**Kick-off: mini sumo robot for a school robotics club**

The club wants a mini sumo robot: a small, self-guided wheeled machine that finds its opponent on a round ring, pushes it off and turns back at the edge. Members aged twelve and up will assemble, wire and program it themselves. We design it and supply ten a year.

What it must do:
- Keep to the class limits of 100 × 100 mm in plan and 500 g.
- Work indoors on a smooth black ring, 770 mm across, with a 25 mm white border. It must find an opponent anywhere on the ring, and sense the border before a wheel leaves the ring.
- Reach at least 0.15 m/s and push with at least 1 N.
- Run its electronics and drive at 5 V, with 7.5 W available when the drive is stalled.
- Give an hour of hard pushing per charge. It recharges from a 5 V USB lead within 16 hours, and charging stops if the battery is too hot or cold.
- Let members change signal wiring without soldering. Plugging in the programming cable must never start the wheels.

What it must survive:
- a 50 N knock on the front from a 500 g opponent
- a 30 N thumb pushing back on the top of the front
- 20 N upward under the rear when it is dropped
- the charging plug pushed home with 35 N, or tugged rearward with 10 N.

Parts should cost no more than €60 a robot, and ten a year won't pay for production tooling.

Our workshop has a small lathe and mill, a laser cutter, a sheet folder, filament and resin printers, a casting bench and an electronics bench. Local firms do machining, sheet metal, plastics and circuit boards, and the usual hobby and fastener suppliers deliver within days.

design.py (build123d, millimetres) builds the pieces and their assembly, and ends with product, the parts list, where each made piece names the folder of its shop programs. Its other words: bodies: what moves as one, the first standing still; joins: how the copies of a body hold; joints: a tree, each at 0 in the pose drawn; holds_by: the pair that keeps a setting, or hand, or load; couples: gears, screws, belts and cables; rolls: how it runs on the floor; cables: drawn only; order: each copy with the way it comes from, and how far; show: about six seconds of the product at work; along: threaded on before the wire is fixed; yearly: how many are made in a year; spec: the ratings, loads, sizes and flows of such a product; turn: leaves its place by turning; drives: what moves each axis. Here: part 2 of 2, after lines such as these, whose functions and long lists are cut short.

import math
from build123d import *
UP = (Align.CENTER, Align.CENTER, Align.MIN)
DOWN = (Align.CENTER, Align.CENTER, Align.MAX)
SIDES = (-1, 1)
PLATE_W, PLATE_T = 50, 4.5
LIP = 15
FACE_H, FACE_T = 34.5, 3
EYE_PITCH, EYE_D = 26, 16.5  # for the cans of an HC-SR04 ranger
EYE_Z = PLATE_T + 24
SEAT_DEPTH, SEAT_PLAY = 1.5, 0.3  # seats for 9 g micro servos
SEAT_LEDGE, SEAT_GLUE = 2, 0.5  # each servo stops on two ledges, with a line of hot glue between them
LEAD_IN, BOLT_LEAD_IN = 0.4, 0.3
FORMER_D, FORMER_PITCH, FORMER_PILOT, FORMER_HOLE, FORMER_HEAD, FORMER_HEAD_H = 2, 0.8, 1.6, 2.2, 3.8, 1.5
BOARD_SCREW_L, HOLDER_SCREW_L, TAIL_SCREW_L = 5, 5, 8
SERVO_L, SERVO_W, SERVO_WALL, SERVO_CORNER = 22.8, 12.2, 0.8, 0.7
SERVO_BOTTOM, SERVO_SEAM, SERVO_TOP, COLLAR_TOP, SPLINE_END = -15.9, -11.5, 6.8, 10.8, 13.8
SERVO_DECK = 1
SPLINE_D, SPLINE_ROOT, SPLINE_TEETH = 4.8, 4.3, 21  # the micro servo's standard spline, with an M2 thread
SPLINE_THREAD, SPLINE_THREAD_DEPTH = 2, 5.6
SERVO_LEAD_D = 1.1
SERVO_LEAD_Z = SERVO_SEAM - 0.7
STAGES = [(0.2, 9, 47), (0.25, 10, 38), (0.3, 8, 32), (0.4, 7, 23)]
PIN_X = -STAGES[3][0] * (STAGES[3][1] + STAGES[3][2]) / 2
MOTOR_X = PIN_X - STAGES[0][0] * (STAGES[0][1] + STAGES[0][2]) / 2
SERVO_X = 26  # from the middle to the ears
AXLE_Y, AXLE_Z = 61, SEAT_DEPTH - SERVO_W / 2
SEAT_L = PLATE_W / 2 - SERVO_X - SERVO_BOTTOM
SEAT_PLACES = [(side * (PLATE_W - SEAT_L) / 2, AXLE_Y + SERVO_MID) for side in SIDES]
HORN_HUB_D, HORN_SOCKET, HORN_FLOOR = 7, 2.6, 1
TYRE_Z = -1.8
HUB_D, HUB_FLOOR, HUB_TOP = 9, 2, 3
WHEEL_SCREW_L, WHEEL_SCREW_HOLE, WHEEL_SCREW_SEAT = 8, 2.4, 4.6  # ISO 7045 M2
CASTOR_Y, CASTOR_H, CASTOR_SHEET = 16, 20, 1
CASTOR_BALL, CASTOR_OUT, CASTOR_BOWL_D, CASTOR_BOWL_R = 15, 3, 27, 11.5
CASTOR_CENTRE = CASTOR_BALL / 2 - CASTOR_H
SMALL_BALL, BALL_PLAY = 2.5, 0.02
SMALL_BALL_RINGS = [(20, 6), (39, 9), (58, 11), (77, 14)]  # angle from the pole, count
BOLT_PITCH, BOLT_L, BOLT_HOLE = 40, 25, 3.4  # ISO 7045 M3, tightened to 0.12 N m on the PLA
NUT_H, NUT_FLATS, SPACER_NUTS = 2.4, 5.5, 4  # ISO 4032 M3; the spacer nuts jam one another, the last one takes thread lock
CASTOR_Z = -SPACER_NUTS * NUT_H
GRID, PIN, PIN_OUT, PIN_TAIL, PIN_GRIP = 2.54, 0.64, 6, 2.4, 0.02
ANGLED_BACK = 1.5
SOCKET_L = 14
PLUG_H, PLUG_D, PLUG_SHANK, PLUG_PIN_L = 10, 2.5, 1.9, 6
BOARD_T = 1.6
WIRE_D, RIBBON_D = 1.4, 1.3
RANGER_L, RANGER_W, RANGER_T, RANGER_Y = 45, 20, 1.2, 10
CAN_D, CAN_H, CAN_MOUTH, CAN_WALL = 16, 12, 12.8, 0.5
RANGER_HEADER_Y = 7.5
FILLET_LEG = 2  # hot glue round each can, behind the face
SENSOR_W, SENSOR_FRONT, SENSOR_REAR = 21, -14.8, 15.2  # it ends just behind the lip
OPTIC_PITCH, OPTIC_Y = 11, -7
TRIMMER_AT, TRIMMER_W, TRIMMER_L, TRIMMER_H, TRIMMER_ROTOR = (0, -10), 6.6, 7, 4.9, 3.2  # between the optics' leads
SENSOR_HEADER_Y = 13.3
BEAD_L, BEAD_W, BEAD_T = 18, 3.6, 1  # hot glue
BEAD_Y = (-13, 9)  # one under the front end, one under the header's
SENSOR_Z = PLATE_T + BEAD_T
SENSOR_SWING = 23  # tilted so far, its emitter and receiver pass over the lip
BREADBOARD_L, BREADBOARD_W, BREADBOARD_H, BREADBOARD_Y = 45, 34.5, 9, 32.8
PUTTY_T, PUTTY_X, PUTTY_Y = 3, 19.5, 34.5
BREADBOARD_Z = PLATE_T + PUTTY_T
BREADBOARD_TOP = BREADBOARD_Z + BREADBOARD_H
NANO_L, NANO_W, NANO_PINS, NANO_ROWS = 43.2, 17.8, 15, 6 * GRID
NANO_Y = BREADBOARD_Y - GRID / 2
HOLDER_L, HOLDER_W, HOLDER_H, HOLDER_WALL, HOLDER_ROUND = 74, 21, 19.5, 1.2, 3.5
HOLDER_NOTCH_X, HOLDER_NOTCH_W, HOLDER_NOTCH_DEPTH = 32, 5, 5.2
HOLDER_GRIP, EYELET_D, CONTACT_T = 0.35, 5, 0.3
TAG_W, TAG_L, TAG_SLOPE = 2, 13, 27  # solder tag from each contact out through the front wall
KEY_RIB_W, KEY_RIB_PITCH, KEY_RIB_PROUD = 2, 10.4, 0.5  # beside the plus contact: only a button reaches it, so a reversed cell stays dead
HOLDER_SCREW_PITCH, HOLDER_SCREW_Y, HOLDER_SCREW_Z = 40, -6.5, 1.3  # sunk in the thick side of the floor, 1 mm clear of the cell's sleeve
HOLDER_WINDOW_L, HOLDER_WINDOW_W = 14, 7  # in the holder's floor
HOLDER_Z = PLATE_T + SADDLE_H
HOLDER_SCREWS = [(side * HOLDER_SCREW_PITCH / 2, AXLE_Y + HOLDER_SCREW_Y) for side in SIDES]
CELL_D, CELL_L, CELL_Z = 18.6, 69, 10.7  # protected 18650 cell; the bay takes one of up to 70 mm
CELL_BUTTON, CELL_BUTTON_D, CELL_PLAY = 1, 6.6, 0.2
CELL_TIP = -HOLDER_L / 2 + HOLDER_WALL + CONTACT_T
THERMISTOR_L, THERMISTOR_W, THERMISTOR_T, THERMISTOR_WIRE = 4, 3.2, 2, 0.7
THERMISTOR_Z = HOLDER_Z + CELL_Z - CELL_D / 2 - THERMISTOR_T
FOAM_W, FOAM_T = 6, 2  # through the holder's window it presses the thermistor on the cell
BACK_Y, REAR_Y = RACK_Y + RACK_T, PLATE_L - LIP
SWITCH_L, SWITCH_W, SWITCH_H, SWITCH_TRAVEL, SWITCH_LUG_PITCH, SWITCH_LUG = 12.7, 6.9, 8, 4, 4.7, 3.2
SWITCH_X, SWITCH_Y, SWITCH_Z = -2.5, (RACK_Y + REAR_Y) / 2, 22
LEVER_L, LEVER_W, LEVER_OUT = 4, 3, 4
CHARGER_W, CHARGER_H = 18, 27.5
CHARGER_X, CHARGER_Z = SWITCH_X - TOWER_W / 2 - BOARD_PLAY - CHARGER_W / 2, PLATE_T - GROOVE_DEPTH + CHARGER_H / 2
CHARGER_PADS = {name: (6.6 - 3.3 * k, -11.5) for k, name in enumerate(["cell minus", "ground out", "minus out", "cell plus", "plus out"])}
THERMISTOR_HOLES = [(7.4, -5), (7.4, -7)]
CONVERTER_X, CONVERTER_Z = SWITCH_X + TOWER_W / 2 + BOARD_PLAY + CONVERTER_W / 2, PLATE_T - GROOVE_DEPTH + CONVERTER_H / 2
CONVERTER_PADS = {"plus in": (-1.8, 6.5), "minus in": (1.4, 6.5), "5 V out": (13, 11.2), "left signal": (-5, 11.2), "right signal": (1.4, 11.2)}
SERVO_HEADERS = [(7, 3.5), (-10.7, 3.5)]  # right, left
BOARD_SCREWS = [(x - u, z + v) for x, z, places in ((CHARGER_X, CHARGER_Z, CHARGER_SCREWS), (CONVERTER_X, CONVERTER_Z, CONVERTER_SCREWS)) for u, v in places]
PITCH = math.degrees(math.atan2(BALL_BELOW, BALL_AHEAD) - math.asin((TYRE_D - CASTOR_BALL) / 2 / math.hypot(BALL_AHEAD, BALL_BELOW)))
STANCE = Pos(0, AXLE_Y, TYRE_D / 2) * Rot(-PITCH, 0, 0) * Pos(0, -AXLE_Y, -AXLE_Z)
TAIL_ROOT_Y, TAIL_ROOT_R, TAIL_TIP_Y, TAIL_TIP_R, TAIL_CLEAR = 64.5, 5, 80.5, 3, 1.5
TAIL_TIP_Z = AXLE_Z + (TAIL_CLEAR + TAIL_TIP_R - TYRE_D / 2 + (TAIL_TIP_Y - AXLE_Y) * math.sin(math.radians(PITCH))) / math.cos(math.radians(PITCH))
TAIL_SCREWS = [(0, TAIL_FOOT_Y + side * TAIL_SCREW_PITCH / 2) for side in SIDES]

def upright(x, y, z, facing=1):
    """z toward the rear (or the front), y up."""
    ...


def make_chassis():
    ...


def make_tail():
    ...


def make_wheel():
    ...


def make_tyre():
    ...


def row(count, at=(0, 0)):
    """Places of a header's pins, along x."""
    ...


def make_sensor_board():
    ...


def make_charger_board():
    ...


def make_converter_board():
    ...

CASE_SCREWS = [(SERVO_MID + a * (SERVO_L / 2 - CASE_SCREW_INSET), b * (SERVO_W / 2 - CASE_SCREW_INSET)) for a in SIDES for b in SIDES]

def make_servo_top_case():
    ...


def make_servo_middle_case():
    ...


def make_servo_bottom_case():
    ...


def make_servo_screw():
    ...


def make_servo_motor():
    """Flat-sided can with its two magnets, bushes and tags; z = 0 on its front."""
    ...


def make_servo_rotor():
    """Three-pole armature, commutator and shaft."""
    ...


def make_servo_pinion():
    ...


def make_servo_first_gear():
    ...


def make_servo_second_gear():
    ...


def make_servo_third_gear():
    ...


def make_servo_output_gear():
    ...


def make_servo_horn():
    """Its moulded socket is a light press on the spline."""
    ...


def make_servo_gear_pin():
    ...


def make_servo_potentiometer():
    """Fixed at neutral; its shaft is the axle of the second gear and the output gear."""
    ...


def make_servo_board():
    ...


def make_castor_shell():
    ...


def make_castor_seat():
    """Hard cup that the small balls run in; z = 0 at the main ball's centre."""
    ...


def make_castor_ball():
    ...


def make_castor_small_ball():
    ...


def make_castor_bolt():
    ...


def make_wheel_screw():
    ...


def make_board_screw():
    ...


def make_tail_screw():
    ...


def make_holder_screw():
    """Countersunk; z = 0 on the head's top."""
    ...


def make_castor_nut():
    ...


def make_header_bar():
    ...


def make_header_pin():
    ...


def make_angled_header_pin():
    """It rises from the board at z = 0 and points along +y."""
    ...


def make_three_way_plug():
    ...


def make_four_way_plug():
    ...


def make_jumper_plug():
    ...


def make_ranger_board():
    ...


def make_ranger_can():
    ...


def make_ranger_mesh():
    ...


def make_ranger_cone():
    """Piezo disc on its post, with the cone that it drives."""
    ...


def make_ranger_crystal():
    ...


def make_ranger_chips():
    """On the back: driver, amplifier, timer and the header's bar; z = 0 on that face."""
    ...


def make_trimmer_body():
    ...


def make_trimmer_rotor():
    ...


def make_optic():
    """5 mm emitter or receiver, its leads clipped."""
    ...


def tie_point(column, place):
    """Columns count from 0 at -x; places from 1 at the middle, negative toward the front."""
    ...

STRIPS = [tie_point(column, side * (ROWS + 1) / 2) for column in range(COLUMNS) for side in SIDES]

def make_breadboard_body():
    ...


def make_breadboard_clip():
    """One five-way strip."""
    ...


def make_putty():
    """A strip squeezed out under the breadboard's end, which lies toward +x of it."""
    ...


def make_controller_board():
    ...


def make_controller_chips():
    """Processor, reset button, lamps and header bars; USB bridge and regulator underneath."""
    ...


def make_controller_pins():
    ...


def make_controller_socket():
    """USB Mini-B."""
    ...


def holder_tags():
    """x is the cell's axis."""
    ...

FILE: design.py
def make_holder_tray():
    room, tags = HOLDER_L - 2 * HOLDER_WALL, holder_tags()
    with BuildPart() as tray:
        Box(HOLDER_L, HOLDER_W, HOLDER_H, align=UP)
        fillet(tray.edges().filter_by(Axis.X).group_by(Axis.Z)[-1], HOLDER_ROUND)
        fillet(tray.edges().filter_by(Axis.X).group_by(Axis.Z)[0], 2.5)
        fillet([e for k in (0, -1) for e in tray.faces().sort_by(Axis.X)[k].edges()], 1.2)
        with Locations((0, 0, CELL_Z + CELL_PLAY)):  # the bay of an 18650 cell; its walls close in over the cell and snap round it
            Cylinder(CELL_D / 2 + CELL_PLAY, room, rotation=(0, 90, 0), mode=Mode.SUBTRACT)
        with Locations((0, 0, CELL_Z)):
            Box(room, CELL_D - 2 * HOLDER_GRIP, HOLDER_H, align=UP, mode=Mode.SUBTRACT)
            with Locations(*[(-room / 2, side * KEY_RIB_PITCH / 2, -1.5) for side in SIDES]):
                Box(2 * (CONTACT_T + KEY_RIB_PROUD), KEY_RIB_W, CELL_D - 3)
            Cylinder(EYELET_D / 4, HOLDER_L, rotation=(0, 90, 0), mode=Mode.SUBTRACT)
            add(tags, mode=Mode.SUBTRACT)
            with GridLocations(HOLDER_L, 0, 2, 1):
                Cylinder(EYELET_D * 0.8, 1.4, rotation=(0, 90, 0), mode=Mode.SUBTRACT)
        with BuildSketch(Plane.XZ) as notches:  # they let the side walls spring
            with Locations(*[(side * HOLDER_NOTCH_X, HOLDER_H) for side in SIDES]):
                SlotOverall(2 * HOLDER_NOTCH_DEPTH, HOLDER_NOTCH_W, rotation=90)
            with Locations((0, HOLDER_H - 0.4)):
                Rectangle(2 * HOLDER_NOTCH_X + HOLDER_NOTCH_W, HOLDER_NOTCH_DEPTH + 1, align=(Align.CENTER, Align.MIN))
            fillet([v for v in notches.vertices() if abs(v.Y - HOLDER_H + 0.4) < 0.01 and abs(v.X) < HOLDER_NOTCH_X], 2)
        extrude(amount=HOLDER_W, both=True, mode=Mode.SUBTRACT)
        with BuildSketch():
            RectangleRounded(HOLDER_WINDOW_L, HOLDER_WINDOW_W, 1)
        extrude(amount=CELL_Z, mode=Mode.SUBTRACT)
        with Locations(*[(x, HOLDER_SCREW_Y, HOLDER_SCREW_Z) for x, _ in HOLDER_SCREWS]):
            CounterSinkHole(FORMER_HOLE / 2, FORMER_HEAD / 2, counter_sink_angle=90)
            Cylinder(FORMER_HEAD / 2, CELL_Z, align=UP, mode=Mode.SUBTRACT)
    return tray.part


def make_holder_contacts():
    """A disc and its tag, riveted into each end wall by an eyelet; x is the cell's axis."""
    inside, outside, tags = HOLDER_L / 2 - HOLDER_WALL, HOLDER_L / 2 - 0.7, holder_tags()
    with BuildPart() as contacts:
        with BuildSketch():
            Polygon((inside - CONTACT_T, 0.7), (outside + 0.5, 0.7), (outside + 0.5, EYELET_D / 2), (outside, EYELET_D / 2), (outside, EYELET_D / 4), (inside, EYELET_D / 4), (inside, 4), (inside - CONTACT_T, 4), align=None)
        revolve(axis=Axis.X)
        mirror(about=Plane.YZ)
        add(tags)
    return contacts.part


def make_holder_spring():
    """Conical spring on the minus contact, 6 mm free, as pressed by the cell; its turns nest down to one wire."""
    wire, turns, steps, fitted = 0.6, 2, 24, -2 * CELL_TIP - CELL_L + 0.3
    with BuildPart() as spring:
        with BuildLine():
            coil = Spline([Vector(3.7 - 1.7 * k / steps, 0, wire / 2 + (fitted - wire) * k / steps).rotate(Axis.Z, 360 * turns * k / steps) for k in range(steps + 1)])
        with BuildSketch(Plane(coil @ 0, z_dir=coil % 0)):
            Circle(wire / 2)
        sweep(path=coil)
    return spring.part


def make_cell():
    with BuildPart() as cell:
        Cylinder(CELL_D / 2, CELL_L - CELL_BUTTON, align=UP)
        fillet(cell.edges().filter_by(GeomType.CIRCLE), 1.2)
        Cylinder(CELL_BUTTON_D / 2, CELL_L, align=UP)
    return cell.part


def make_switch_body():
    """Lever up, lugs down; z = 0 under the base."""
    with BuildPart() as body:
        Box(SWITCH_L, SWITCH_W, SWITCH_H, align=UP)
        with Locations((0, 0, SWITCH_H)):
            Box(LEVER_L + SWITCH_TRAVEL + 0.1, LEVER_W + 0.1, 4, mode=Mode.SUBTRACT)
        with BuildSketch(Plane.XZ):
            with GridLocations(SWITCH_LUG_PITCH, 0, 3, 1):
                SlotOverall(2 * SWITCH_LUG, 2, rotation=90)
                with Locations((0, 1 - SWITCH_LUG)):
                    Circle(0.5, mode=Mode.SUBTRACT)
        extrude(amount=0.25, both=True)
    return body.part


def make_switch_lever():
    with BuildPart() as lever:
        with Locations((SWITCH_TRAVEL / 2, 0, SWITCH_H + LEVER_OUT)):
            Box(LEVER_L, LEVER_W, LEVER_OUT + 1.95, align=DOWN)
            with GridLocations(1, 0, 3, 1):
                Box(0.4, LEVER_W, 0.4, rotation=(0, 45, 0), mode=Mode.SUBTRACT)
    return lever.part


def make_thermistor():
    with BuildPart() as thermistor:
        Box(THERMISTOR_L, THERMISTOR_W, THERMISTOR_T, align=UP)
        fillet(thermistor.edges(), THERMISTOR_T * 0.35)
    return thermistor.part


def make_foam_pad():
    with BuildPart() as pad:
        Box(FOAM_W, FOAM_W, FOAM_T, align=UP)
    return pad.part


def make_glue_pad():
    """Over a servo, between the ledges of its seat."""
    with BuildPart() as pad:
        Box(SEAT_L, SERVO_L - 2 * SEAT_LEDGE, SEAT_GLUE, align=UP)
    return pad.part


def make_glue_bead():
    with BuildPart() as bead:
        with BuildSketch():
            SlotOverall(BEAD_L, BEAD_W)
        extrude(amount=BEAD_T)
    return bead.part


def make_glue_ring():
    with BuildPart() as ring:
        with BuildSketch(Plane.XZ):
            Polygon((CAN_D / 2, 0), (CAN_D / 2 + FILLET_LEG, 0), (CAN_D / 2 + FILLET_LEG, LEAD_IN), (CAN_D / 2 + LEAD_IN, FILLET_LEG), (CAN_D / 2, FILLET_LEG), align=None)
        revolve()
    return ring.part


# ---------------------------------------------------------------- places on the robot

SERVOS = [Location(Plane((side * SERVO_X, AXLE_Y, AXLE_Z), x_dir=(0, 1, 0), z_dir=(side, 0, 0))) for side in SIDES]
WHEELS = [at * Pos(0, 0, SPLINE_END + HORN_FLOOR) * Rot(0, 0, side * 360 / SPLINE_TEETH) for at, side in zip(SERVOS, SIDES)]
CASTOR = Pos(0, CASTOR_Y, CASTOR_Z)
BALL = CASTOR * Pos(0, 0, CASTOR_CENTRE)
NUT_LEVELS = [*(-(k + 1) * NUT_H for k in range(SPACER_NUTS)), CASTOR_Z - CASTOR_SHEET - NUT_H]
RANGER = upright(0, RANGER_Y, EYE_Z, -1)
RANGER_BACK = upright(0, RANGER_Y + RANGER_T, EYE_Z)
RANGER_PLUG = RANGER_BACK * Pos(0, RANGER_HEADER_Y, GRID)
CANS = [RANGER * Pos(side * EYE_PITCH / 2, 0, 0) for side in SIDES]
SENSOR = Pos(0, 0, SENSOR_Z)
TRIMMER = SENSOR * Pos(*TRIMMER_AT, BOARD_T)
OPTICS = [SENSOR * Pos(side * OPTIC_PITCH / 2, OPTIC_Y, 0) * Rot(0, 180, 0) for side in SIDES]
SENSOR_HEADER = SENSOR * Pos(0, SENSOR_HEADER_Y, BOARD_T)
SENSOR_PLUG = SENSOR_HEADER * Pos(0, 0, GRID)
BREADBOARD = Pos(0, BREADBOARD_Y, BREADBOARD_Z)
CONTROLLER = Pos(0, NANO_Y, BREADBOARD_TOP + GRID)
HOLDER = Pos(0, AXLE_Y, HOLDER_Z)
CELL_AXIS = HOLDER * Pos(0, 0, CELL_Z) * Rot(0, -90, 0)  # plus toward -x
CELL = CELL_AXIS * Pos(0, 0, -CELL_TIP - CELL_L)
CHARGER = upright(CHARGER_X, BACK_Y, CHARGER_Z)
CONVERTER = upright(CONVERTER_X, BACK_Y, CONVERTER_Z)
SERVO_PINS = [CONVERTER * Pos(*at, BOARD_T) for at in SERVO_HEADERS]
SERVO_BARS = [at * Pos(0, ANGLED_BACK, GRID / 2) * Rot(-90, 0, 0) for at in SERVO_PINS]
SERVO_PLUGS = [at * Pos(0, 0, GRID) for at in SERVO_BARS]
SWITCH = Pos(SWITCH_X, SWITCH_Y, SWITCH_Z)
THERMISTOR = Pos(0, AXLE_Y, THERMISTOR_Z)
# column and place of each jumper's plug; the rear strip of column 0 is the ground rail
TIES = {"ground in": (0, 4), "ground link": (0, 5), "ranger ground": (0, 3), "GND front": (4, -5), "sensor ground": (2, 5), "5 V in": (4, 5), "ranger 5 V": (4, 4), "sensor 5 V": (4, 3),
        "A0": (12, 4), "D4": (7, -5), "D5": (8, -5), "D9": (12, -5), "D10": (13, -5)}
JUMPERS = {name: BREADBOARD * Pos(*tie_point(*at), BREADBOARD_H) for name, at in TIES.items()}

if __name__ == "__main__":
    top_case, middle_case, bottom_case, case_screw = make_servo_top_case(), make_servo_middle_case(), make_servo_bottom_case(), make_servo_screw()
    motor, rotor, pinion, gear_pin, potentiometer, servo_board = make_servo_motor(), make_servo_rotor(), make_servo_pinion(), make_servo_gear_pin(), make_servo_potentiometer(), make_servo_board()
    first_gear, second_gear, third_gear, output_gear = make_servo_first_gear(), make_servo_second_gear(), make_servo_third_gear(), make_servo_output_gear()
    horn, wheel, tyre, wheel_screw = make_servo_horn(), make_wheel(), make_tyre(), make_wheel_screw()
    board_screw, holder_screw, tail_screw = make_board_screw(), make_holder_screw(), make_tail_screw()
    small_ball, bolt, nut = make_castor_small_ball(), make_castor_bolt(), make_castor_nut()
    can, mesh, cone, ring, optic = make_ranger_can(), make_ranger_mesh(), make_ranger_cone(), make_glue_ring(), make_optic()
    bar, plug, jumper, putty, pad, bead = make_header_bar(), make_three_way_plug(), make_jumper_plug(), make_putty(), make_glue_pad(), make_glue_bead()
    clip, header_pin, angled_pin = make_breadboard_clip(), make_header_pin(), make_angled_header_pin()
    ball_track = (CASTOR_BALL + SMALL_BALL) / 2 + BALL_PLAY
    assembly = Compound(children=[
        STANCE * make_chassis(),  # Chassis-1
        *[STANCE * at * top_case for at in SERVOS],  # Servo top case
        *[STANCE * at * middle_case for at in SERVOS],  # Servo middle case
        *[STANCE * at * bottom_case for at in SERVOS],  # Servo bottom case
        *[STANCE * at * Pos(x, y, SERVO_BOTTOM + 0.7) * Rot(180, 0, 0) * case_screw for at in SERVOS for x, y in CASE_SCREWS],  # Servo screw
        *[STANCE * at * Pos(MOTOR_X, 0, -SERVO_DECK) * motor for at in SERVOS],  # Servo motor
        *[STANCE * at * Pos(MOTOR_X, 0, -SERVO_DECK) * rotor for at in SERVOS],  # Servo rotor
        *[STANCE * at * Pos(MOTOR_X, 0, 0) * pinion for at in SERVOS],  # Servo pinion
        *[STANCE * at * Pos(PIN_X, 0, 0) * first_gear for at in SERVOS],  # Servo first gear
        *[STANCE * at * second_gear for at in SERVOS],  # Servo second gear
        *[STANCE * at * Pos(PIN_X, 0, 0) * third_gear for at in SERVOS],  # Servo third gear
        *[STANCE * at * output_gear for at in SERVOS],  # Servo output gear
        *[STANCE * at * Pos(PIN_X, 0, 0) * gear_pin for at in SERVOS],  # Servo gear pin
        *[STANCE * at * potentiometer for at in SERVOS],  # Servo potentiometer
        *[STANCE * at * servo_board for at in SERVOS],  # Servo board
        *[STANCE * at * horn for at in WHEELS],  # Servo horn
        *[STANCE * at * wheel for at in WHEELS],  # Wheel
        *[STANCE * at * Pos(0, 0, TYRE_Z) * tyre for at in WHEELS],  # Tyre
        *[STANCE * at * Pos(0, 0, HUB_FLOOR) * wheel_screw for at in WHEELS],  # Wheel screw
        *[STANCE * Pos(x, y, SEAT_DEPTH) * pad for x, y in SEAT_PLACES],  # Glue pad
        STANCE * make_tail(),  # Tail-1
        *[STANCE * Pos(x, y, PLATE_T) * tail_screw for x, y in TAIL_SCREWS],  # Tail screw
        STANCE * CASTOR * make_castor_shell(),  # Castor shell-1
        STANCE * BALL * make_castor_seat(),  # Castor seat-1
        STANCE * BALL * make_castor_ball(),  # Castor ball-1
        *[STANCE * BALL * Rot(0, 0, 360 * k / count) * Rot(0, angle, 0) * Pos(0, 0, ball_track) * small_ball for angle, count in SMALL_BALL_RINGS for k in range(count)],  # Castor small ball
        *[STANCE * Pos(side * BOLT_PITCH / 2, CASTOR_Y, PLATE_T) * bolt for side in SIDES],  # Castor bolt
        *[STANCE * Pos(side * BOLT_PITCH / 2, CASTOR_Y, z) * nut for z in NUT_LEVELS for side in SIDES],  # Castor nut
        STANCE * RANGER * make_ranger_board(),  # Ranger board-1
        *[STANCE * at * can for at in CANS],  # Ranger can
        *[STANCE * at * Rot(0, 0, 45) * mesh for at in CANS],  # Ranger mesh
        *[STANCE * at * cone for at in CANS],  # Ranger cone
        STANCE * RANGER * make_ranger_crystal(),  # Ranger crystal-1
        STANCE * RANGER_BACK * make_ranger_chips(),  # Ranger chips-1
        *[STANCE * RANGER_BACK * Pos(*at, 0) * header_pin for at in row(4, (0, RANGER_HEADER_Y))],  # Ranger pin
        STANCE * RANGER_PLUG * make_four_way_plug(),  # Ranger plug-1
        *[STANCE * upright(side * EYE_PITCH / 2, FACE_T, EYE_Z) * ring for side in SIDES],  # Glue ring
        *[STANCE * Pos(0, y, PLATE_T) * bead for y in BEAD_Y],  # Glue bead
        STANCE * SENSOR * make_sensor_board(),  # Sensor board-1
        STANCE * TRIMMER * make_trimmer_body(),  # Trimmer body-1
        STANCE * TRIMMER * make_trimmer_rotor(),  # Trimmer rotor-1
        STANCE * OPTICS[0] * optic,  # Infrared emitter-1
        STANCE * OPTICS[1] * optic,  # Infrared receiver-1
        STANCE * SENSOR_HEADER * bar,  # Sensor header bar-1
        *[STANCE * SENSOR_HEADER * Pos(*at, 0) * header_pin for at in row(3)],  # Sensor header pin
        STANCE * SENSOR_PLUG * plug,  # Sensor plug-1
        *[STANCE * Pos(side * PUTTY_X, PUTTY_Y, PLATE_T) * Rot(0, 0, 90 + 90 * side) * putty for side in SIDES],  # Putty
        STANCE * BREADBOARD * make_breadboard_body(),  # Breadboard body-1
        *[STANCE * BREADBOARD * Pos(*at, 0) * clip for at in STRIPS],  # Breadboard clip
        STANCE * CONTROLLER * make_controller_board(),  # Controller board-1
        STANCE * CONTROLLER * make_controller_chips(),  # Controller chips-1
        STANCE * CONTROLLER * make_controller_pins(),  # Controller pins-1
        STANCE * CONTROLLER * make_controller_socket(),  # Controller socket-1
        *[STANCE * at * jumper for at in JUMPERS.values()],  # Jumper plug
        STANCE * Pos(0, AXLE_Y, PLATE_T) * make_foam_pad(),  # Foam pad-1
        STANCE * THERMISTOR * make_thermistor(),  # Thermistor-1
        STANCE * HOLDER * make_holder_tray(),  # Holder tray-1
        STANCE * HOLDER * Pos(0, 0, CELL_Z) * make_holder_contacts(),  # Holder contacts-1
        STANCE * CELL_AXIS * Pos(0, 0, CELL_TIP) * make_holder_spring(),  # Holder spring-1
        *[STANCE * Pos(x, y, HOLDER_Z + HOLDER_SCREW_Z) * holder_screw for x, y in HOLDER_SCREWS],  # Holder screw
        STANCE * CELL * make_cell(),  # Cell-1
        STANCE * CHARGER * make_charger_board(),  # Charger board-1
        STANCE * CONVERTER * make_converter_board(),  # Converter board-1
        *[STANCE * at * bar for at in SERVO_BARS],  # Servo header bar
        *[STANCE * header * Pos(*at, 0) * angled_pin for header in SERVO_PINS for at in row(3)],  # Servo header pin
        *[STANCE * at * plug for at in SERVO_PLUGS],  # Servo plug
        *[STANCE * upright(x, BACK_Y + BOARD_T, z) * board_screw for x, z in BOARD_SCREWS],  # Board screw
        STANCE * SWITCH * make_switch_body(),  # Switch body-1
        STANCE * SWITCH * make_switch_lever(),  # Switch lever-1
    ])


def spot(place, x=0, y=0, z=0):
    """A point of a placed piece, as the robot stands."""
    return list((STANCE * place * Pos(x, y, z)).position)


def way(x, y, z):
    """A direction on the robot, as it stands."""
    return list(Vector(x, y, z).rotate(Axis.X, -PITCH))


def copies(name, count):
    return [f"{name}-{k + 1}" for k in range(count)]


def parts_of(unit, parts, springy=None):
    return {name: {"bought": unit, "material": material, "finish": finish, "grams": grams, **({"flexible": True} if name == springy else {})} for name, material, finish, grams in parts}


def former(head, length, start=0):
    return {"bought": f"thread-forming screw for plastics {FORMER_D}x{length}, {head} head", "material": "steel", "finish": "zinc steel", "grams": 0.2,
            "threads": [{"male": True, "d": FORMER_D, "pitch": -FORMER_PITCH, "from": [0, 0, -start], "to": [0, 0, -length]}]}


def clip_under(column, place):
    return f"Breadboard clip-{2 * column + 1 + (place > 0)}"


def servo_copies(n):
    names = [name for name in SERVO_PARTS if name != "Servo screw"]
    return [f"{name}-{n}" for name in names] + copies("Servo screw", 8)[4 * n - 4:4 * n]


SERVO_BLUE, BLACK, WHITE = "translucent #1c2490 plastic", "black plastic", "white plastic"
SERVO_PARTS = parts_of("hobby servo micro 9 g, turns on and on, 0.15 N m, 4.8 V 0.7 A", [
    ("Servo top case", "ABS", SERVO_BLUE, 0.9), ("Servo middle case", "ABS", SERVO_BLUE, 0.9), ("Servo bottom case", "ABS", SERVO_BLUE, 0.5), ("Servo screw", "steel", "zinc steel", 0.1),
    ("Servo motor", "steel", "zinc steel", 2.6), ("Servo rotor", "steel", "copper", 1.4), ("Servo pinion", "acetal (POM)", WHITE, 0.01), ("Servo first gear", "acetal (POM)", WHITE, 0.12),
    ("Servo second gear", "acetal (POM)", WHITE, 0.12), ("Servo third gear", "acetal (POM)", WHITE, 0.2), ("Servo output gear", "acetal (POM)", WHITE, 0.4),
    ("Servo gear pin", "steel", "steel", 0.1), ("Servo potentiometer", "PA6", BLACK, 0.7), ("Servo board", "FR4", "green plastic", 0.5)])
SERVO_PARTS["Servo output gear"]["threads"] = [{"male": False, "d": SPLINE_THREAD, "pitch": 0.4, "from": [0, 0, SPLINE_END], "to": [0, 0, SPLINE_END - SPLINE_THREAD_DEPTH]}]
HANDS = [(1, "right", SERVOS[0]), (2, "left", SERVOS[1])]
# from the wheel back to the motor: body, piece, place of its axis
TRAIN = [("wheel", "Servo output gear", 0), ("third gear", "Servo third gear", PIN_X), ("second gear", "Servo second gear", 0), ("first gear", "Servo first gear", PIN_X), ("rotor", "Servo pinion", MOTOR_X)]
RANGER_COPIES = ["Ranger board-1", *copies("Ranger can", 2), *copies("Ranger mesh", 2), *copies("Ranger cone", 2), "Ranger crystal-1", "Ranger chips-1", *copies("Ranger pin", 4)]
ABOVE, BELOW, BEHIND = way(0, 0, 1), way(0, 0, -1), way(0, 1, 0)


def end(place, x=0, y=0, z=0, out=(0, 0, 1)):
    """Where a wire leaves a placed piece, and the way it leaves."""
    at = (place * Pos(x, y, z)).position
    return at, ((place * Pos(Vector(x, y, z) + Vector(out))).position - at).normalized()


def wire(diameter, colour, start, bends, finish):
    """A loose wire from one end, through points on the robot, to the other end."""
    points = [start[0], *map(Vector, bends), finish[0]]
    ways = [start[1], *(((b - a).normalized() + (c - b).normalized()).normalized() for a, b, c in zip(points, points[1:], points[2:])), -finish[1]]
    return {"d": diameter, "finish": f"{colour} plastic", "through": [["chassis", spot(Location(), *p), way(*w)] for p, w in zip(points, ways)]}


def servo_cable(n, bends):
    """Ground, 5 V and signal side by side, from a servo to its plug; each bend is a point and the way from ground to signal there."""
    return [wire(SERVO_LEAD_D, colour, end(SERVOS[n], SERVO_W / 2 - SERVO_WALL, (k - 1) * SERVO_LEAD_D, SERVO_LEAD_Z, (1, 0, 0)),
                 [Vector(at) + Vector(across).normalized() * (k - 1) * (SERVO_LEAD_D + 0.1) for at, across in bends], socket(SERVO_PLUGS[n], 3, k)) for k, colour in enumerate((BROWN, RED, ORANGE))]


tie = lambda name: end(JUMPERS[name], z=PLUG_H)
socket = lambda plug, ways, k: end(plug, *row(ways)[k], SOCKET_L)
charger = lambda name, lean=0: end(CHARGER, *CHARGER_PADS[name], BOARD_T, (lean, 0.5, 1))
charger_front = lambda at, out: end(CHARGER, *at, 0, out)
converter = lambda name, lean=0: end(CONVERTER, *CONVERTER_PADS[name], BOARD_T, (lean, 1, 1))
lug = lambda k, out: end(SWITCH, k * SWITCH_LUG_PITCH, 0, 1 - SWITCH_LUG, out)
tag = lambda side, rise: end(HOLDER * Pos(0, 0, CELL_Z) * Rot(TAG_SLOPE, 0, 0), -side * CELL_TIP, -TAG_L, 0, (-side, rise[0], rise[1]))
thermistor_lead = lambda side: end(THERMISTOR, -THERMISTOR_L / 2, side * THERMISTOR_WIRE * 0.6, THERMISTOR_T / 2, (-1, 0, -0.3))
RED, ORANGE, YELLOW, GREEN, BLUE, BROWN = "#c22a38", "#e8763a", "#d2cf36", "#12735a", "#23236e", "#4a2a22"

# Cell rail: 3.7 V from the 18650 cell, 2.2 A with both wheels held (2.6 A from a flat cell), by soldered 0.35 mm2 wire through the charger's 3 A resettable fuse and the slide switch to the converter.
#   The switch cuts the cell off from both rails. The converter limits a reversal to about 5 A for some 20 ms, under the cell's own 8 A cut-out.
# Charging: 5 V, 0.3 A at the charger's USB socket, about 13 hours; a thermistor pressed on the cell stops it when the cell is too hot or cold.
# Servo rail: 5 V from the converter's first stage, through a resettable fuse that holds 1.5 A and lets a reversal pass. It has no way to the controller, so the programming cable can't drive the wheels.
#   Servos, 0.7 A each at stall and 1.3 A as they reverse, with their own H-bridges: three-core leads from the converter's headers; pulses from D9 (right) and D10 (left), each through 1 k.
# Logic rail: 5 V, 60 mA from the converter's second stage, which holds down to 2 V in, through its diode and a 0.35 A resettable fuse to the breadboard.
#   Controller, 20 mA: its 5 V pin and its ground pins, through the breadboard.
#   Ranger, 15 mA, header up, so from +x: 5 V, trigger on D4, echo on D5, ground. Line sensor, 25 mA: three wires, output on A0.
# There are no brakes, encoders or fans
cables = [
    # cell plus to the charger
    wire(WIRE_D, RED, tag(-1, (0.4, 1.4)), [(-31, 48.8, 17.5), (-22, 49.5, 25.5), (-15.5, 55, 29.5), (-11, 66, 30), (-9.7, 75.5, 30.7), (-11, 80, 27.3), (-12.3, 80.4, 20), (-14.3, 80.5, 10.5)], charger("cell plus", -0.4)),
    # cell minus to the charger, under the holder
    wire(WIRE_D, "black", tag(1, (-0.5, -2)), [(32.5, 50, 5.5), (29.5, 58, 4.5), (26.5, 67, 5.2), (21, 70.2, 5.5), (12, 70.7, 5.5), (0, 70.9, 5.6), (-20, 70.7, 5.4), (-25.3, 71.1, 5.5)], charger_front(CHARGER_PADS["cell minus"], (0.1, 0, -1))),
    # thermistor to the charger, two leads
    wire(THERMISTOR_WIRE, "black", thermistor_lead(-1), [(-7, 61.3, 5.4), (-12.5, 65.5, 5.2), (-17, 68.3, 5.2), (-24.5, 68.5, 5.2), (-28.3, 71.3, 6), (-28.3, 73.2, 10)], charger_front(THERMISTOR_HOLES[0], (0.5, -1, -1))),
    wire(THERMISTOR_WIRE, "black", thermistor_lead(1), [(-6.8, 62.2, 5.4), (-12, 66.3, 5.2), (-16.8, 69.2, 5.2), (-24, 69.3, 5.2), (-27.2, 71.5, 6.2)], charger_front(THERMISTOR_HOLES[1], (0, -1, -1))),
    # charger's fuse to the switch
    wire(WIRE_D, RED, charger("plus out", -1), [(-9.8, 79.8, 8.8), (-7.3, 79, 14)], lug(-1, (0, 0.3, -1))),
    # switch to the converter, plus
    wire(WIRE_D, ORANGE, lug(0, (0, -1, -0.2)), [(-2.5, 73.4, 20.1), (-2.5, 72.2, 23.8), (-3.5, 71.8, 29.5), (-8.4, 71, 35.5), (-13.5, 68, 38.5), (-13, 62.5, 41.6), (-5.3, 61.5, 43.3), (4, 65, 42.3), (13.5, 70, 38.5), (22, 76.5, 35.5), (23, 79.8, 28.5)], converter("plus in")),
    # charger to converter, minus
    wire(WIRE_D, BLUE, charger("minus out", -0.5), [(-17.3, 80.2, 11.5), (-14.6, 80.2, 20), (-14.4, 79, 33), (-11, 77, 39.7), (-5.5, 74, 47), (3, 71.5, 51), (16, 71, 50.8), (24.7, 74.5, 47.5), (26, 77.5, 41), (21.3, 79.4, 34), (19.5, 79.8, 28)], converter("minus in")),
    # logic 5 V to the breadboard
    wire(WIRE_D, ORANGE, converter("5 V out", 0.3), [(5.2, 77.5, 32), (2.8, 71.5, 34), (-3, 67.5, 33.5), (-12.5, 66.5, 34), (-17.5, 61, 40), (-11.3, 56, 45.3), (-1.3, 52, 49), (9, 49, 50.5), (16.5, 46.5, 49.5), (14, 42, 45.5), (7, 41, 41.3), (1, 42.5, 37), (-7.5, 45.5, 32.5)], tie("5 V in")),
    # ground to the breadboard
    wire(WIRE_D, GREEN, charger("ground out", 0.5), [(-26.5, 80, 11.5), (-30.3, 78.5, 18), (-30.8, 74, 24), (-29.5, 68, 28.4), (-27, 58, 30.5), (-23.5, 48, 31.5)], tie("ground in")),
    # ground rail to the controller
    wire(WIRE_D, "black", tie("ground link"), [(-17.5, 44, 33.5), (-12, 35, 36), (-10.5, 23.5, 34)], tie("GND front")),
    # D9 to the right servo's header
    wire(WIRE_D, "white", tie("D9"), [(9.5, 23, 34.5), (8, 36, 35.5), (11.5, 54.5, 34), (17.5, 69, 35), (19.2, 76.5, 34.5)], converter("right signal")),
    # D10 to the left servo's header
    wire(WIRE_D, YELLOW, tie("D10"), [(17.5, 19, 33.5), (28.5, 19.5, 35.5), (34.5, 27.5, 39), (25.5, 34, 42.5), (10.5, 34.5, 45.5), (-4, 38.5, 43), (-8, 47, 40), (-0.5, 56.5, 39.5), (14, 64, 37.5), (25.5, 69.5, 36), (26, 76.5, 34)], converter("left signal")),
    # ranger: 5 V
    wire(RIBBON_D, RED, socket(RANGER_PLUG, 4, 0), [(2, 38, 38.5), (-1.5, 49, 38), (-8, 61.5, 37.5), (-16.5, 57.5, 34.5), (-11.5, 46, 31)], tie("ranger 5 V")),
    # ranger: trigger
    wire(RIBBON_D, ORANGE, socket(RANGER_PLUG, 4, 1), [(3, 38, 36.5), (11, 48, 40), (22, 49.5, 42), (28.5, 42, 40), (23, 31.5, 34.5), (8.5, 24, 33.5), (0, 20, 32.5)], tie("D4")),
    # ranger: echo
    wire(RIBBON_D, RED, socket(RANGER_PLUG, 4, 2), [(0, 38, 35.5), (9, 48, 38), (21, 48.5, 40), (27, 41, 37.5), (21, 33, 33), (8.5, 28, 33), (2, 21.5, 32)], tie("D5")),
    # ranger: ground
    wire(RIBBON_D, "white", socket(RANGER_PLUG, 4, 3), [(-5.5, 34.5, 37.5), (-11, 35.5, 42), (-14.5, 28, 44.5), (-13.5, 19.5, 37.5), (-15.5, 22.5, 30.5), (-19.5, 36.5, 33)], tie("ranger ground")),
    # line sensor: output
    wire(RIBBON_D, YELLOW, socket(SENSOR_PLUG, 3, 0), [(1, 14, 30), (6.5, 17.5, 34), (9.5, 25, 38), (6, 35, 41), (-2, 42, 42), (-11, 47, 41.5), (-12, 54.5, 38), (-4, 57, 35), (7, 48.5, 34)], tie("A0")),
    # line sensor: 5 V
    wire(RIBBON_D, RED, socket(SENSOR_PLUG, 3, 1), [(3.5, 14, 30), (9.5, 17, 35), (12.5, 25, 40), (9, 35, 44), (0.5, 42.5, 45.5), (-11, 46.5, 45), (-15, 44.5, 39.5), (-12, 42, 32)], tie("sensor 5 V")),
    # line sensor: ground
    wire(RIBBON_D, ORANGE, socket(SENSOR_PLUG, 3, 2), [(5.5, 14, 29.5), (10.5, 17.5, 33.5), (12, 25, 38.5), (7.5, 35, 42.5), (-0.5, 42, 44), (-10, 49, 44), (-14.5, 51.5, 39.5), (-15.5, 49.5, 33)], tie("sensor ground")),
    # right servo: over the tail and up through the plate
    *servo_cable(0, [((-12, 71, -4.2), (0, 0, -1)), ((-6, 73.7, -3.6), (0, 0, -1)), ((7.5, 73.7, -4.2), (0, 0, -1)), ((13.5, 73.7, 0.5), (1, 0, -0.2)), ((13.7, 73.6, 7), (1, 0, 0)), ((13.6, 73.5, 19), (1, 0, 0)), ((9.8, 73.5, 30), (1, 0, 0.3)),
                     ((5.5, 75, 41), (1, 0, 0.2)), ((4.5, 76, 47.5), (1, 0, -0.5)), ((8.5, 77.5, 49.5), (-0.3, 0, -1)), ((13, 78.4, 44), (-1, 0, -0.3))]),
    # left servo: up through the plate
    *servo_cable(1, [((15.5, 71, -4.4), (0.7, -0.3, 1)), ((17.9, 73.7, 1), (1, 0, 0.1)), ((17.9, 73.5, 14), (1, 0, 0)), ((20.5, 73.4, 29), (1, 0, -0.2)), ((24.5, 72, 43), (1, 0, -0.3)), ((29.5, 73, 51.5), (1, 0, -0.8)),
                     ((36, 76, 54.5), (-0.3, 0, -1)), ((37.5, 78, 48.5), (-1, 0, 0.3)), ((32.5, 78.4, 43), (-1, 0, 0.6))]),
]

product = {
    "name": "Mini sumo robot",
    "yearly": 10,
    "pieces": {
        "Chassis": {"folder": "chassis", "material": "PLA", "finish": "#12966c plastic"},
        "Tail": {"folder": "tail", "material": "PLA", "finish": "#12966c plastic"},
        "Wheel": {"folder": "wheel", "material": "resin", "finish": BLACK},
        "Tyre": {"folder": "tyre", "material": "silicone", "finish": "black rubber"},
        "Sensor board": {"folder": "sensor_board", "material": "FR4", "finish": "#1d4d2c plastic"},
        "Charger board": {"folder": "charger_board", "material": "FR4", "finish": "#1b3566 plastic"},
        "Converter board": {"folder": "converter_board", "material": "FR4", "finish": "#1b3566 plastic"},
        # a bought unit's small parts are grouped into a few pieces, each named for its main material
        **SERVO_PARTS,
        "Wheel screw": {"bought": f"ISO7045 M2x{WHEEL_SCREW_L}"},
        **parts_of("servo horn for the 21-tooth micro spline, two arms", [("Servo horn", "PA6", BLACK, 0.2)]),
        "Board screw": former("pan", BOARD_SCREW_L),
        "Tail screw": former("pan", TAIL_SCREW_L),
        "Holder screw": former("countersunk", HOLDER_SCREW_L, (FORMER_HEAD - FORMER_D) / 2),
        **parts_of("ball castor 15, pressed steel, two-hole flange 40, 15 kg", [
            ("Castor shell", "steel", "#55585a paint", 13), ("Castor seat", "steel", "zinc steel", 7), ("Castor ball", "bearing steel", "chrome", 13.8), ("Castor small ball", "bearing steel", "chrome", 0.064)]),
        "Castor bolt": {"bought": f"ISO7045 M3x{BOLT_L}"},
        "Castor nut": {"bought": "ISO4032 M3"},

        **parts_of("ultrasonic ranger module HC-SR04, 5 V 15 mA", [
            ("Ranger board", "FR4", "#1b3f8c plastic", 2.2), ("Ranger can", "aluminium", "aluminium", 1.3), ("Ranger mesh", "ABS", BLACK, 0.3), ("Ranger cone", "aluminium", "aluminium", 0.6),
            ("Ranger crystal", "steel", "nickel", 0.5), ("Ranger chips", "epoxy", BLACK, 0.6), ("Ranger pin", "brass", "gold", 0.04)]),
        **parts_of("trimmer potentiometer 3362P 10k", [("Trimmer body", "PBT-GF30", "#2f55b4 plastic", 0.4), ("Trimmer rotor", "PA6", "#c9c9c0 plastic", 0.05)]),
        **parts_of("infrared LED 5 mm, 940 nm, 1.3 V 20 mA", [("Infrared emitter", "epoxy", "clear", 0.3)]),
        **parts_of("infrared photodiode 5 mm, 940 nm", [("Infrared receiver", "epoxy", BLACK, 0.3)]),
        **parts_of("header strip, 3 pins at 2.54 mm, straight, short tails, 3 A", [("Sensor header bar", "PA6", BLACK, 0.06), ("Sensor header pin", "brass", "gold", 0.04)]),
        **parts_of("header strip, 3 pins at 2.54 mm, angled, short tails, 3 A", [("Servo header bar", "PA6", BLACK, 0.06), ("Servo header pin", "brass", "gold", 0.05)]),
        **parts_of("crimp socket plug 1x4, 2.54 mm pitch, 3 A", [("Ranger plug", "PA6", BLACK, 0.6)]),
        **parts_of("crimp socket plug 1x3, 2.54 mm pitch, 3 A", [("Sensor plug", "PA6", BLACK, 0.45)]),
        **parts_of("JR socket plug 1x3, 2.54 mm pitch, 3 A", [("Servo plug", "PA6", BLACK, 0.45)]),
        **parts_of("jumper wire pin plug, 0.64 mm, 1 A", [("Jumper plug", "brass", BLACK, 0.12)]),
        **parts_of("solderless breadboard, 170 points, spring clip contacts, 1 A", [("Breadboard body", "ABS", "#dde3f2 plastic", 9), ("Breadboard clip", "phosphor bronze", "nickel", 0.2)], "Breadboard clip"),
        **parts_of("controller module Arduino Nano, ATmega328P, 5 V 20 mA", [
            ("Controller board", "FR4", "#27496b plastic", 2.6), ("Controller chips", "epoxy", BLACK, 1.9), ("Controller pins", "brass", "gold", 1.5), ("Controller socket", "steel", "nickel", 1)]),
        **parts_of("battery holder 1 x 18650, polarised, leads, 3.7 V", [("Holder tray", "ABS", BLACK, 6.8), ("Holder contacts", "steel", "nickel", 0.5), ("Holder spring", "spring steel", "nickel", 0.08)], "Holder spring"),
        **parts_of(f"protected lithium-ion cell 18650, {CELL_D} x {CELL_L} mm, 3.7 V 3600 mAh, button top, cuts out at 8 A", [("Cell", "steel", "#d6dc3c plastic", 45)]),
        **parts_of("NTC thermistor 10k, B 3380, epoxy bead on insulated leads", [("Thermistor", "epoxy", BLACK, 0.05)]),
        **parts_of("foam tape 2 mm, adhesive on both sides", [("Foam pad", "foam", BLACK, 0.01)]),
        **parts_of("slide switch SPDT, 12.7 x 6.9, 4 mm travel, solder lugs, 3 A", [("Switch body", "zinc steel", "blackened steel", 1.54), ("Switch lever", "acetal (POM)", BLACK, 0.3)]),
        **parts_of("mounting putty", [("Putty", "putty", "#e4e4da plastic", 1.3)]),
        **parts_of("hot-melt glue, 0.5 mm pad", [("Glue pad", "EVA", "clear", 0.13)]),
        **parts_of("hot-melt glue, 1 mm bead", [("Glue bead", "EVA", "clear", 0.06)]),
        **parts_of("hot-melt glue, 2 mm fillet", [("Glue ring", "EVA", "clear", 0.15)]),
    },
    "bodies": {
        "chassis": ["Chassis-1"],
        **{f"{hand} {body}": [f"{piece}-{n}"] for n, hand, _ in HANDS for body, piece, _ in TRAIN[1:-1]},
        **{f"{hand} wheel": [f"{piece}-{n}" for piece in ("Servo output gear", "Servo horn", "Wheel", "Tyre", "Wheel screw")] for n, hand, _ in HANDS},
        **{f"{hand} rotor": [f"Servo rotor-{n}", f"Servo pinion-{n}"] for n, hand, _ in HANDS},
        "castor ball": ["Castor ball-1"],
        "switch lever": ["Switch lever-1"],
        "trimmer rotor": ["Trimmer rotor-1"],
    },
    "joins": [
        *[[f"Servo {part} case-{n}", f"Glue pad-{n}", "glue"] for n in (1, 2) for part in ("middle", "bottom")],
        *[[f"Servo horn-{n}", f"Wheel-{n}", "glue"] for n in (1, 2)],  # the pocket's walls take the drive; a drop of glue fills their play
        *[[f"Tyre-{n}", f"Wheel-{n}", "snap"] for n in (1, 2)],  # stretched over the rim's ridge
        *[[name, "Chassis-1", "glue"] for name in (*copies("Glue ring", 2), *copies("Glue bead", 2), *copies("Glue pad", 2))],
        *[[f"Ranger can-{n}", f"Glue ring-{n}", "glue"] for n in (1, 2)],
        *[["Sensor board-1", name, "glue"] for name in copies("Glue bead", 2)],
        *[[name, "Sensor board-1", "solder"] for name in ("Trimmer body-1", "Infrared emitter-1", "Infrared receiver-1", *copies("Sensor header pin", 3))],
        *[[name, "Converter board-1", "solder"] for name in copies("Servo header pin", 6)],
        ["Foam pad-1", "Chassis-1", "glue"], ["Thermistor-1", "Foam pad-1", "glue"],
        *[[name, other, "glue"] for name in copies("Putty", 2) for other in ("Chassis-1", "Breadboard body-1")],  # putty only sticks, and peels off again
        *[["Controller pins-1", clip_under(column, side), "clamp"] for column in range(1, NANO_PINS + 1) for side in SIDES],
        *[[name, clip_under(*at), "clamp"] for name, at in zip(copies("Jumper plug", len(TIES)), TIES.values())],
        ["Switch body-1", "Chassis-1", "glue"],  # its pocket takes the finger's load; the glue only keeps it in
        ["Cell-1", "Holder tray-1", "snap"],
        # each plug grips its pins with sprung contacts and pulls off by hand
        *[["Ranger plug-1", name, "press"] for name in copies("Ranger pin", 4)],
        *[["Sensor plug-1", name, "press"] for name in copies("Sensor header pin", 3)],
        *[[f"Servo plug-{k // 3 + 1}", name, "press"] for k, name in enumerate(copies("Servo header pin", 6))],
    ],
    "joints": [
        *[{"name": f"{hand} {body}", "type": "hinge", "on": "chassis", "moves": f"{hand} {body}", "at": spot(servo, x, 0, SERVO_TOP), "axis": [1, 0, 0]} for _, hand, servo in HANDS for body, _, x in TRAIN],
        {"name": "castor", "type": "ball", "on": "chassis", "moves": "castor ball", "at": spot(BALL), "axis": [1, 0, 0], "range": [-180, 180]},  # it rolls without end every way
        {"name": "power", "type": "slide", "on": "chassis", "moves": "switch lever", "at": spot(SWITCH, z=SWITCH_H), "axis": [-1, 0, 0], "range": [0, SWITCH_TRAVEL], "holds_by": ["Switch lever-1", "Switch body-1"]},
        {"name": "threshold", "type": "hinge", "on": "chassis", "moves": "trimmer rotor", "at": spot(TRIMMER, z=TRIMMER_H), "axis": ABOVE, "range": [-135, 135], "holds_by": ["Trimmer rotor-1", "Trimmer body-1"]},
    ],
    "couples": [{"follows": f"{hand} {inner[0]}", "drive": f"{hand} {outer[0]}", "ratio": -wheel_teeth / pinion_teeth, "between": [f"{inner[1]}-{n}", f"{outer[1]}-{n}"]}
                for n, hand, _ in HANDS for outer, inner, (_, pinion_teeth, wheel_teeth) in zip(TRAIN, TRAIN[1:], STAGES[::-1])],
    "drives": [{"joint": f"{hand} wheel", "by": [f"Servo top case-{n}", f"Servo output gear-{n}"], "rated": 0.05, "peak": 0.15, "speed": 500, "brake": False} for n, hand, _ in HANDS],
    "rolls": {"along": [0, -1, 0], "wheels": [["right wheel", "Tyre-1"], ["left wheel", "Tyre-2"], ["castor.turn", "Castor ball-1"]]},
    "cables": cables,
    "order": [
        {"put": ["Chassis-1"]},
        {"put": copies("Glue pad", 2), "from": BELOW, "travel": 10},
        *[step for (n, hand, _), side in zip(HANDS, SIDES) for step in (
            {"group": f"{hand} tyred wheel", "steps": [{"put": [f"Wheel-{n}"]}, {"put": [f"Servo horn-{n}"], "from": [-side, 0, 0], "travel": 12}, {"put": [f"Tyre-{n}"], "from": [side, 0, 0], "travel": 12}]},
            {"group": f"{hand} drive", "steps": [{"put": servo_copies(n)}, {"put": [f"@{hand} tyred wheel"], "from": [side, 0, 0], "travel": 12}, {"put": [f"Wheel screw-{n}"], "from": [side, 0, 0], "travel": 15}]},
            {"put": [f"@{hand} drive"], "from": BELOW, "travel": 30})],
        {"put": ["Tail-1"], "from": BELOW, "travel": 15},
        {"put": copies("Tail screw", 2), "from": ABOVE, "travel": 15},
        {"put": copies("Castor bolt", 2), "from": ABOVE, "travel": 30},
        *[{"put": copies("Castor nut", 2 * SPACER_NUTS)[2 * k:2 * k + 2], "from": BELOW, "travel": 25} for k in range(SPACER_NUTS)],
        {"put": ["Castor shell-1", "Castor seat-1", "Castor ball-1", *copies("Castor small ball", sum(count for _, count in SMALL_BALL_RINGS))], "from": BELOW, "travel": 25},
        {"put": copies("Castor nut", 2 * len(NUT_LEVELS))[-2:], "from": BELOW, "travel": 20},
        {"group": "line sensor", "steps": [
            {"put": ["Sensor board-1"]},
            {"put": ["Trimmer body-1", "Trimmer rotor-1"], "from": ABOVE, "travel": 10},
            {"put": ["Infrared emitter-1", "Infrared receiver-1"], "from": BELOW, "travel": 10},
            {"put": ["Sensor header bar-1", *copies("Sensor header pin", 3)], "from": ABOVE, "travel": 10}]},
        {"put": copies("Glue bead", 2), "from": ABOVE, "travel": 40},
        {"put": ["@line sensor"], "turn": {"at": spot(SENSOR, y=SENSOR_REAR), "axis": [-1, 0, 0], "angle": SENSOR_SWING}, "path": [way(0, 0, 0.3), way(0, -40, 0)]},
        {"put": copies("Glue ring", 2), "from": BEHIND, "travel": 20},
        {"put": RANGER_COPIES, "from": BEHIND, "travel": 20},
        {"put": ["Sensor plug-1"], "path": [way(0, 0, PIN_OUT + 0.5), way(0, 15, 0), way(0, 0, 30)]},
        {"put": copies("Putty", 2), "from": ABOVE, "travel": 40},
        {"put": ["Breadboard body-1", *copies("Breadboard clip", len(STRIPS))], "path": [way(0, 0, 2), way(0, 10, 0), way(0, 0, 40)]},
        {"put": ["Controller board-1", "Controller chips-1", "Controller pins-1", "Controller socket-1"], "from": ABOVE, "travel": 30},
        {"put": ["Foam pad-1"], "from": ABOVE, "travel": 30},
        {"put": ["Thermistor-1"], "from": ABOVE, "travel": 30},
        {"put": ["Charger board-1"], "from": ABOVE, "travel": 25},
        {"group": "converter", "steps": [{"put": ["Converter board-1"]}, *[{"put": [f"Servo header bar-{n}", *copies("Servo header pin", 3 * n)[-3:]], "from": BEHIND, "travel": 10} for n in (1, 2)]]},
        {"put": ["@converter"], "from": ABOVE, "travel": 25},
        {"put": copies("Board screw", len(BOARD_SCREWS)), "from": BEHIND, "travel": 15},
        {"put": ["Switch body-1", "Switch lever-1"], "from": ABOVE, "travel": 15},
        {"put": ["Holder tray-1", "Holder contacts-1", "Holder spring-1"], "from": ABOVE, "travel": 40},
        {"put": copies("Holder screw", 2), "from": ABOVE, "travel": 30},
        {"put": ["Cell-1"], "from": ABOVE, "travel": 30},
        *[{"put": [name], "from": ABOVE, "travel": PLUG_PIN_L + 1} for name in copies("Jumper plug", len(JUMPERS))],
        {"put": ["Ranger plug-1"], "from": BEHIND, "travel": 10},
        {"put": copies("Servo plug", 2), "from": ABOVE, "travel": 15},
    ],
    "show": [{"move": {"power": SWITCH_TRAVEL}, "seconds": 0.5}, {"move": {"roll": 30}, "seconds": 1}, {"move": {"roll": 200}, "seconds": 1.5}, {"move": {"roll": 110}, "seconds": 1}, {"move": {"roll": 170}, "seconds": 0.7}, {"move": {"roll": 0}, "seconds": 1.5}],
    "spec": {
        "grams": 205,
        "volts": 5, "watts": 7.5,
        "loads": [
            {"on": "Chassis-1", "newtons": 50, "way": BEHIND, "at": spot(Location(), -PLATE_W / 3, -LIP, PLATE_T / 2)},  # a 500 g opponent's knock on the lip
            {"on": "Chassis-1", "newtons": 30, "way": BEHIND, "at": spot(Location(), 0, 0, PLATE_T + FACE_H - 2)},  # a thumb on the top of the face
            {"on": "Trimmer body-1", "newtons": 20, "way": BELOW, "at": spot(TRIMMER, TRIMMER_ROTOR * 0.75, 0, TRIMMER_H)},  # a screwdriver
            {"on": "Switch body-1", "newtons": 20, "way": [-1, 0, 0], "at": spot(SWITCH, SWITCH_L / 2, 0, SWITCH_H)},  # a finger against the lever's stop
            {"on": "Charger board-1", "newtons": 10, "way": BEHIND, "at": spot(CHARGER, 0, CHARGER_H / 2, BOARD_T)},  # a tug across the USB plug
            {"on": "Charger board-1", "newtons": 35, "way": BELOW, "at": spot(CHARGER, 0, CHARGER_H / 2, BOARD_T)},  # the USB plug pushed home
            {"on": "Tail-1", "newtons": 20, "way": ABOVE, "at": spot(Location(), 0, TAIL_TIP_Y, TAIL_TIP_Z - TAIL_TIP_R)},  # dropped on its tail
        ],
    },
}
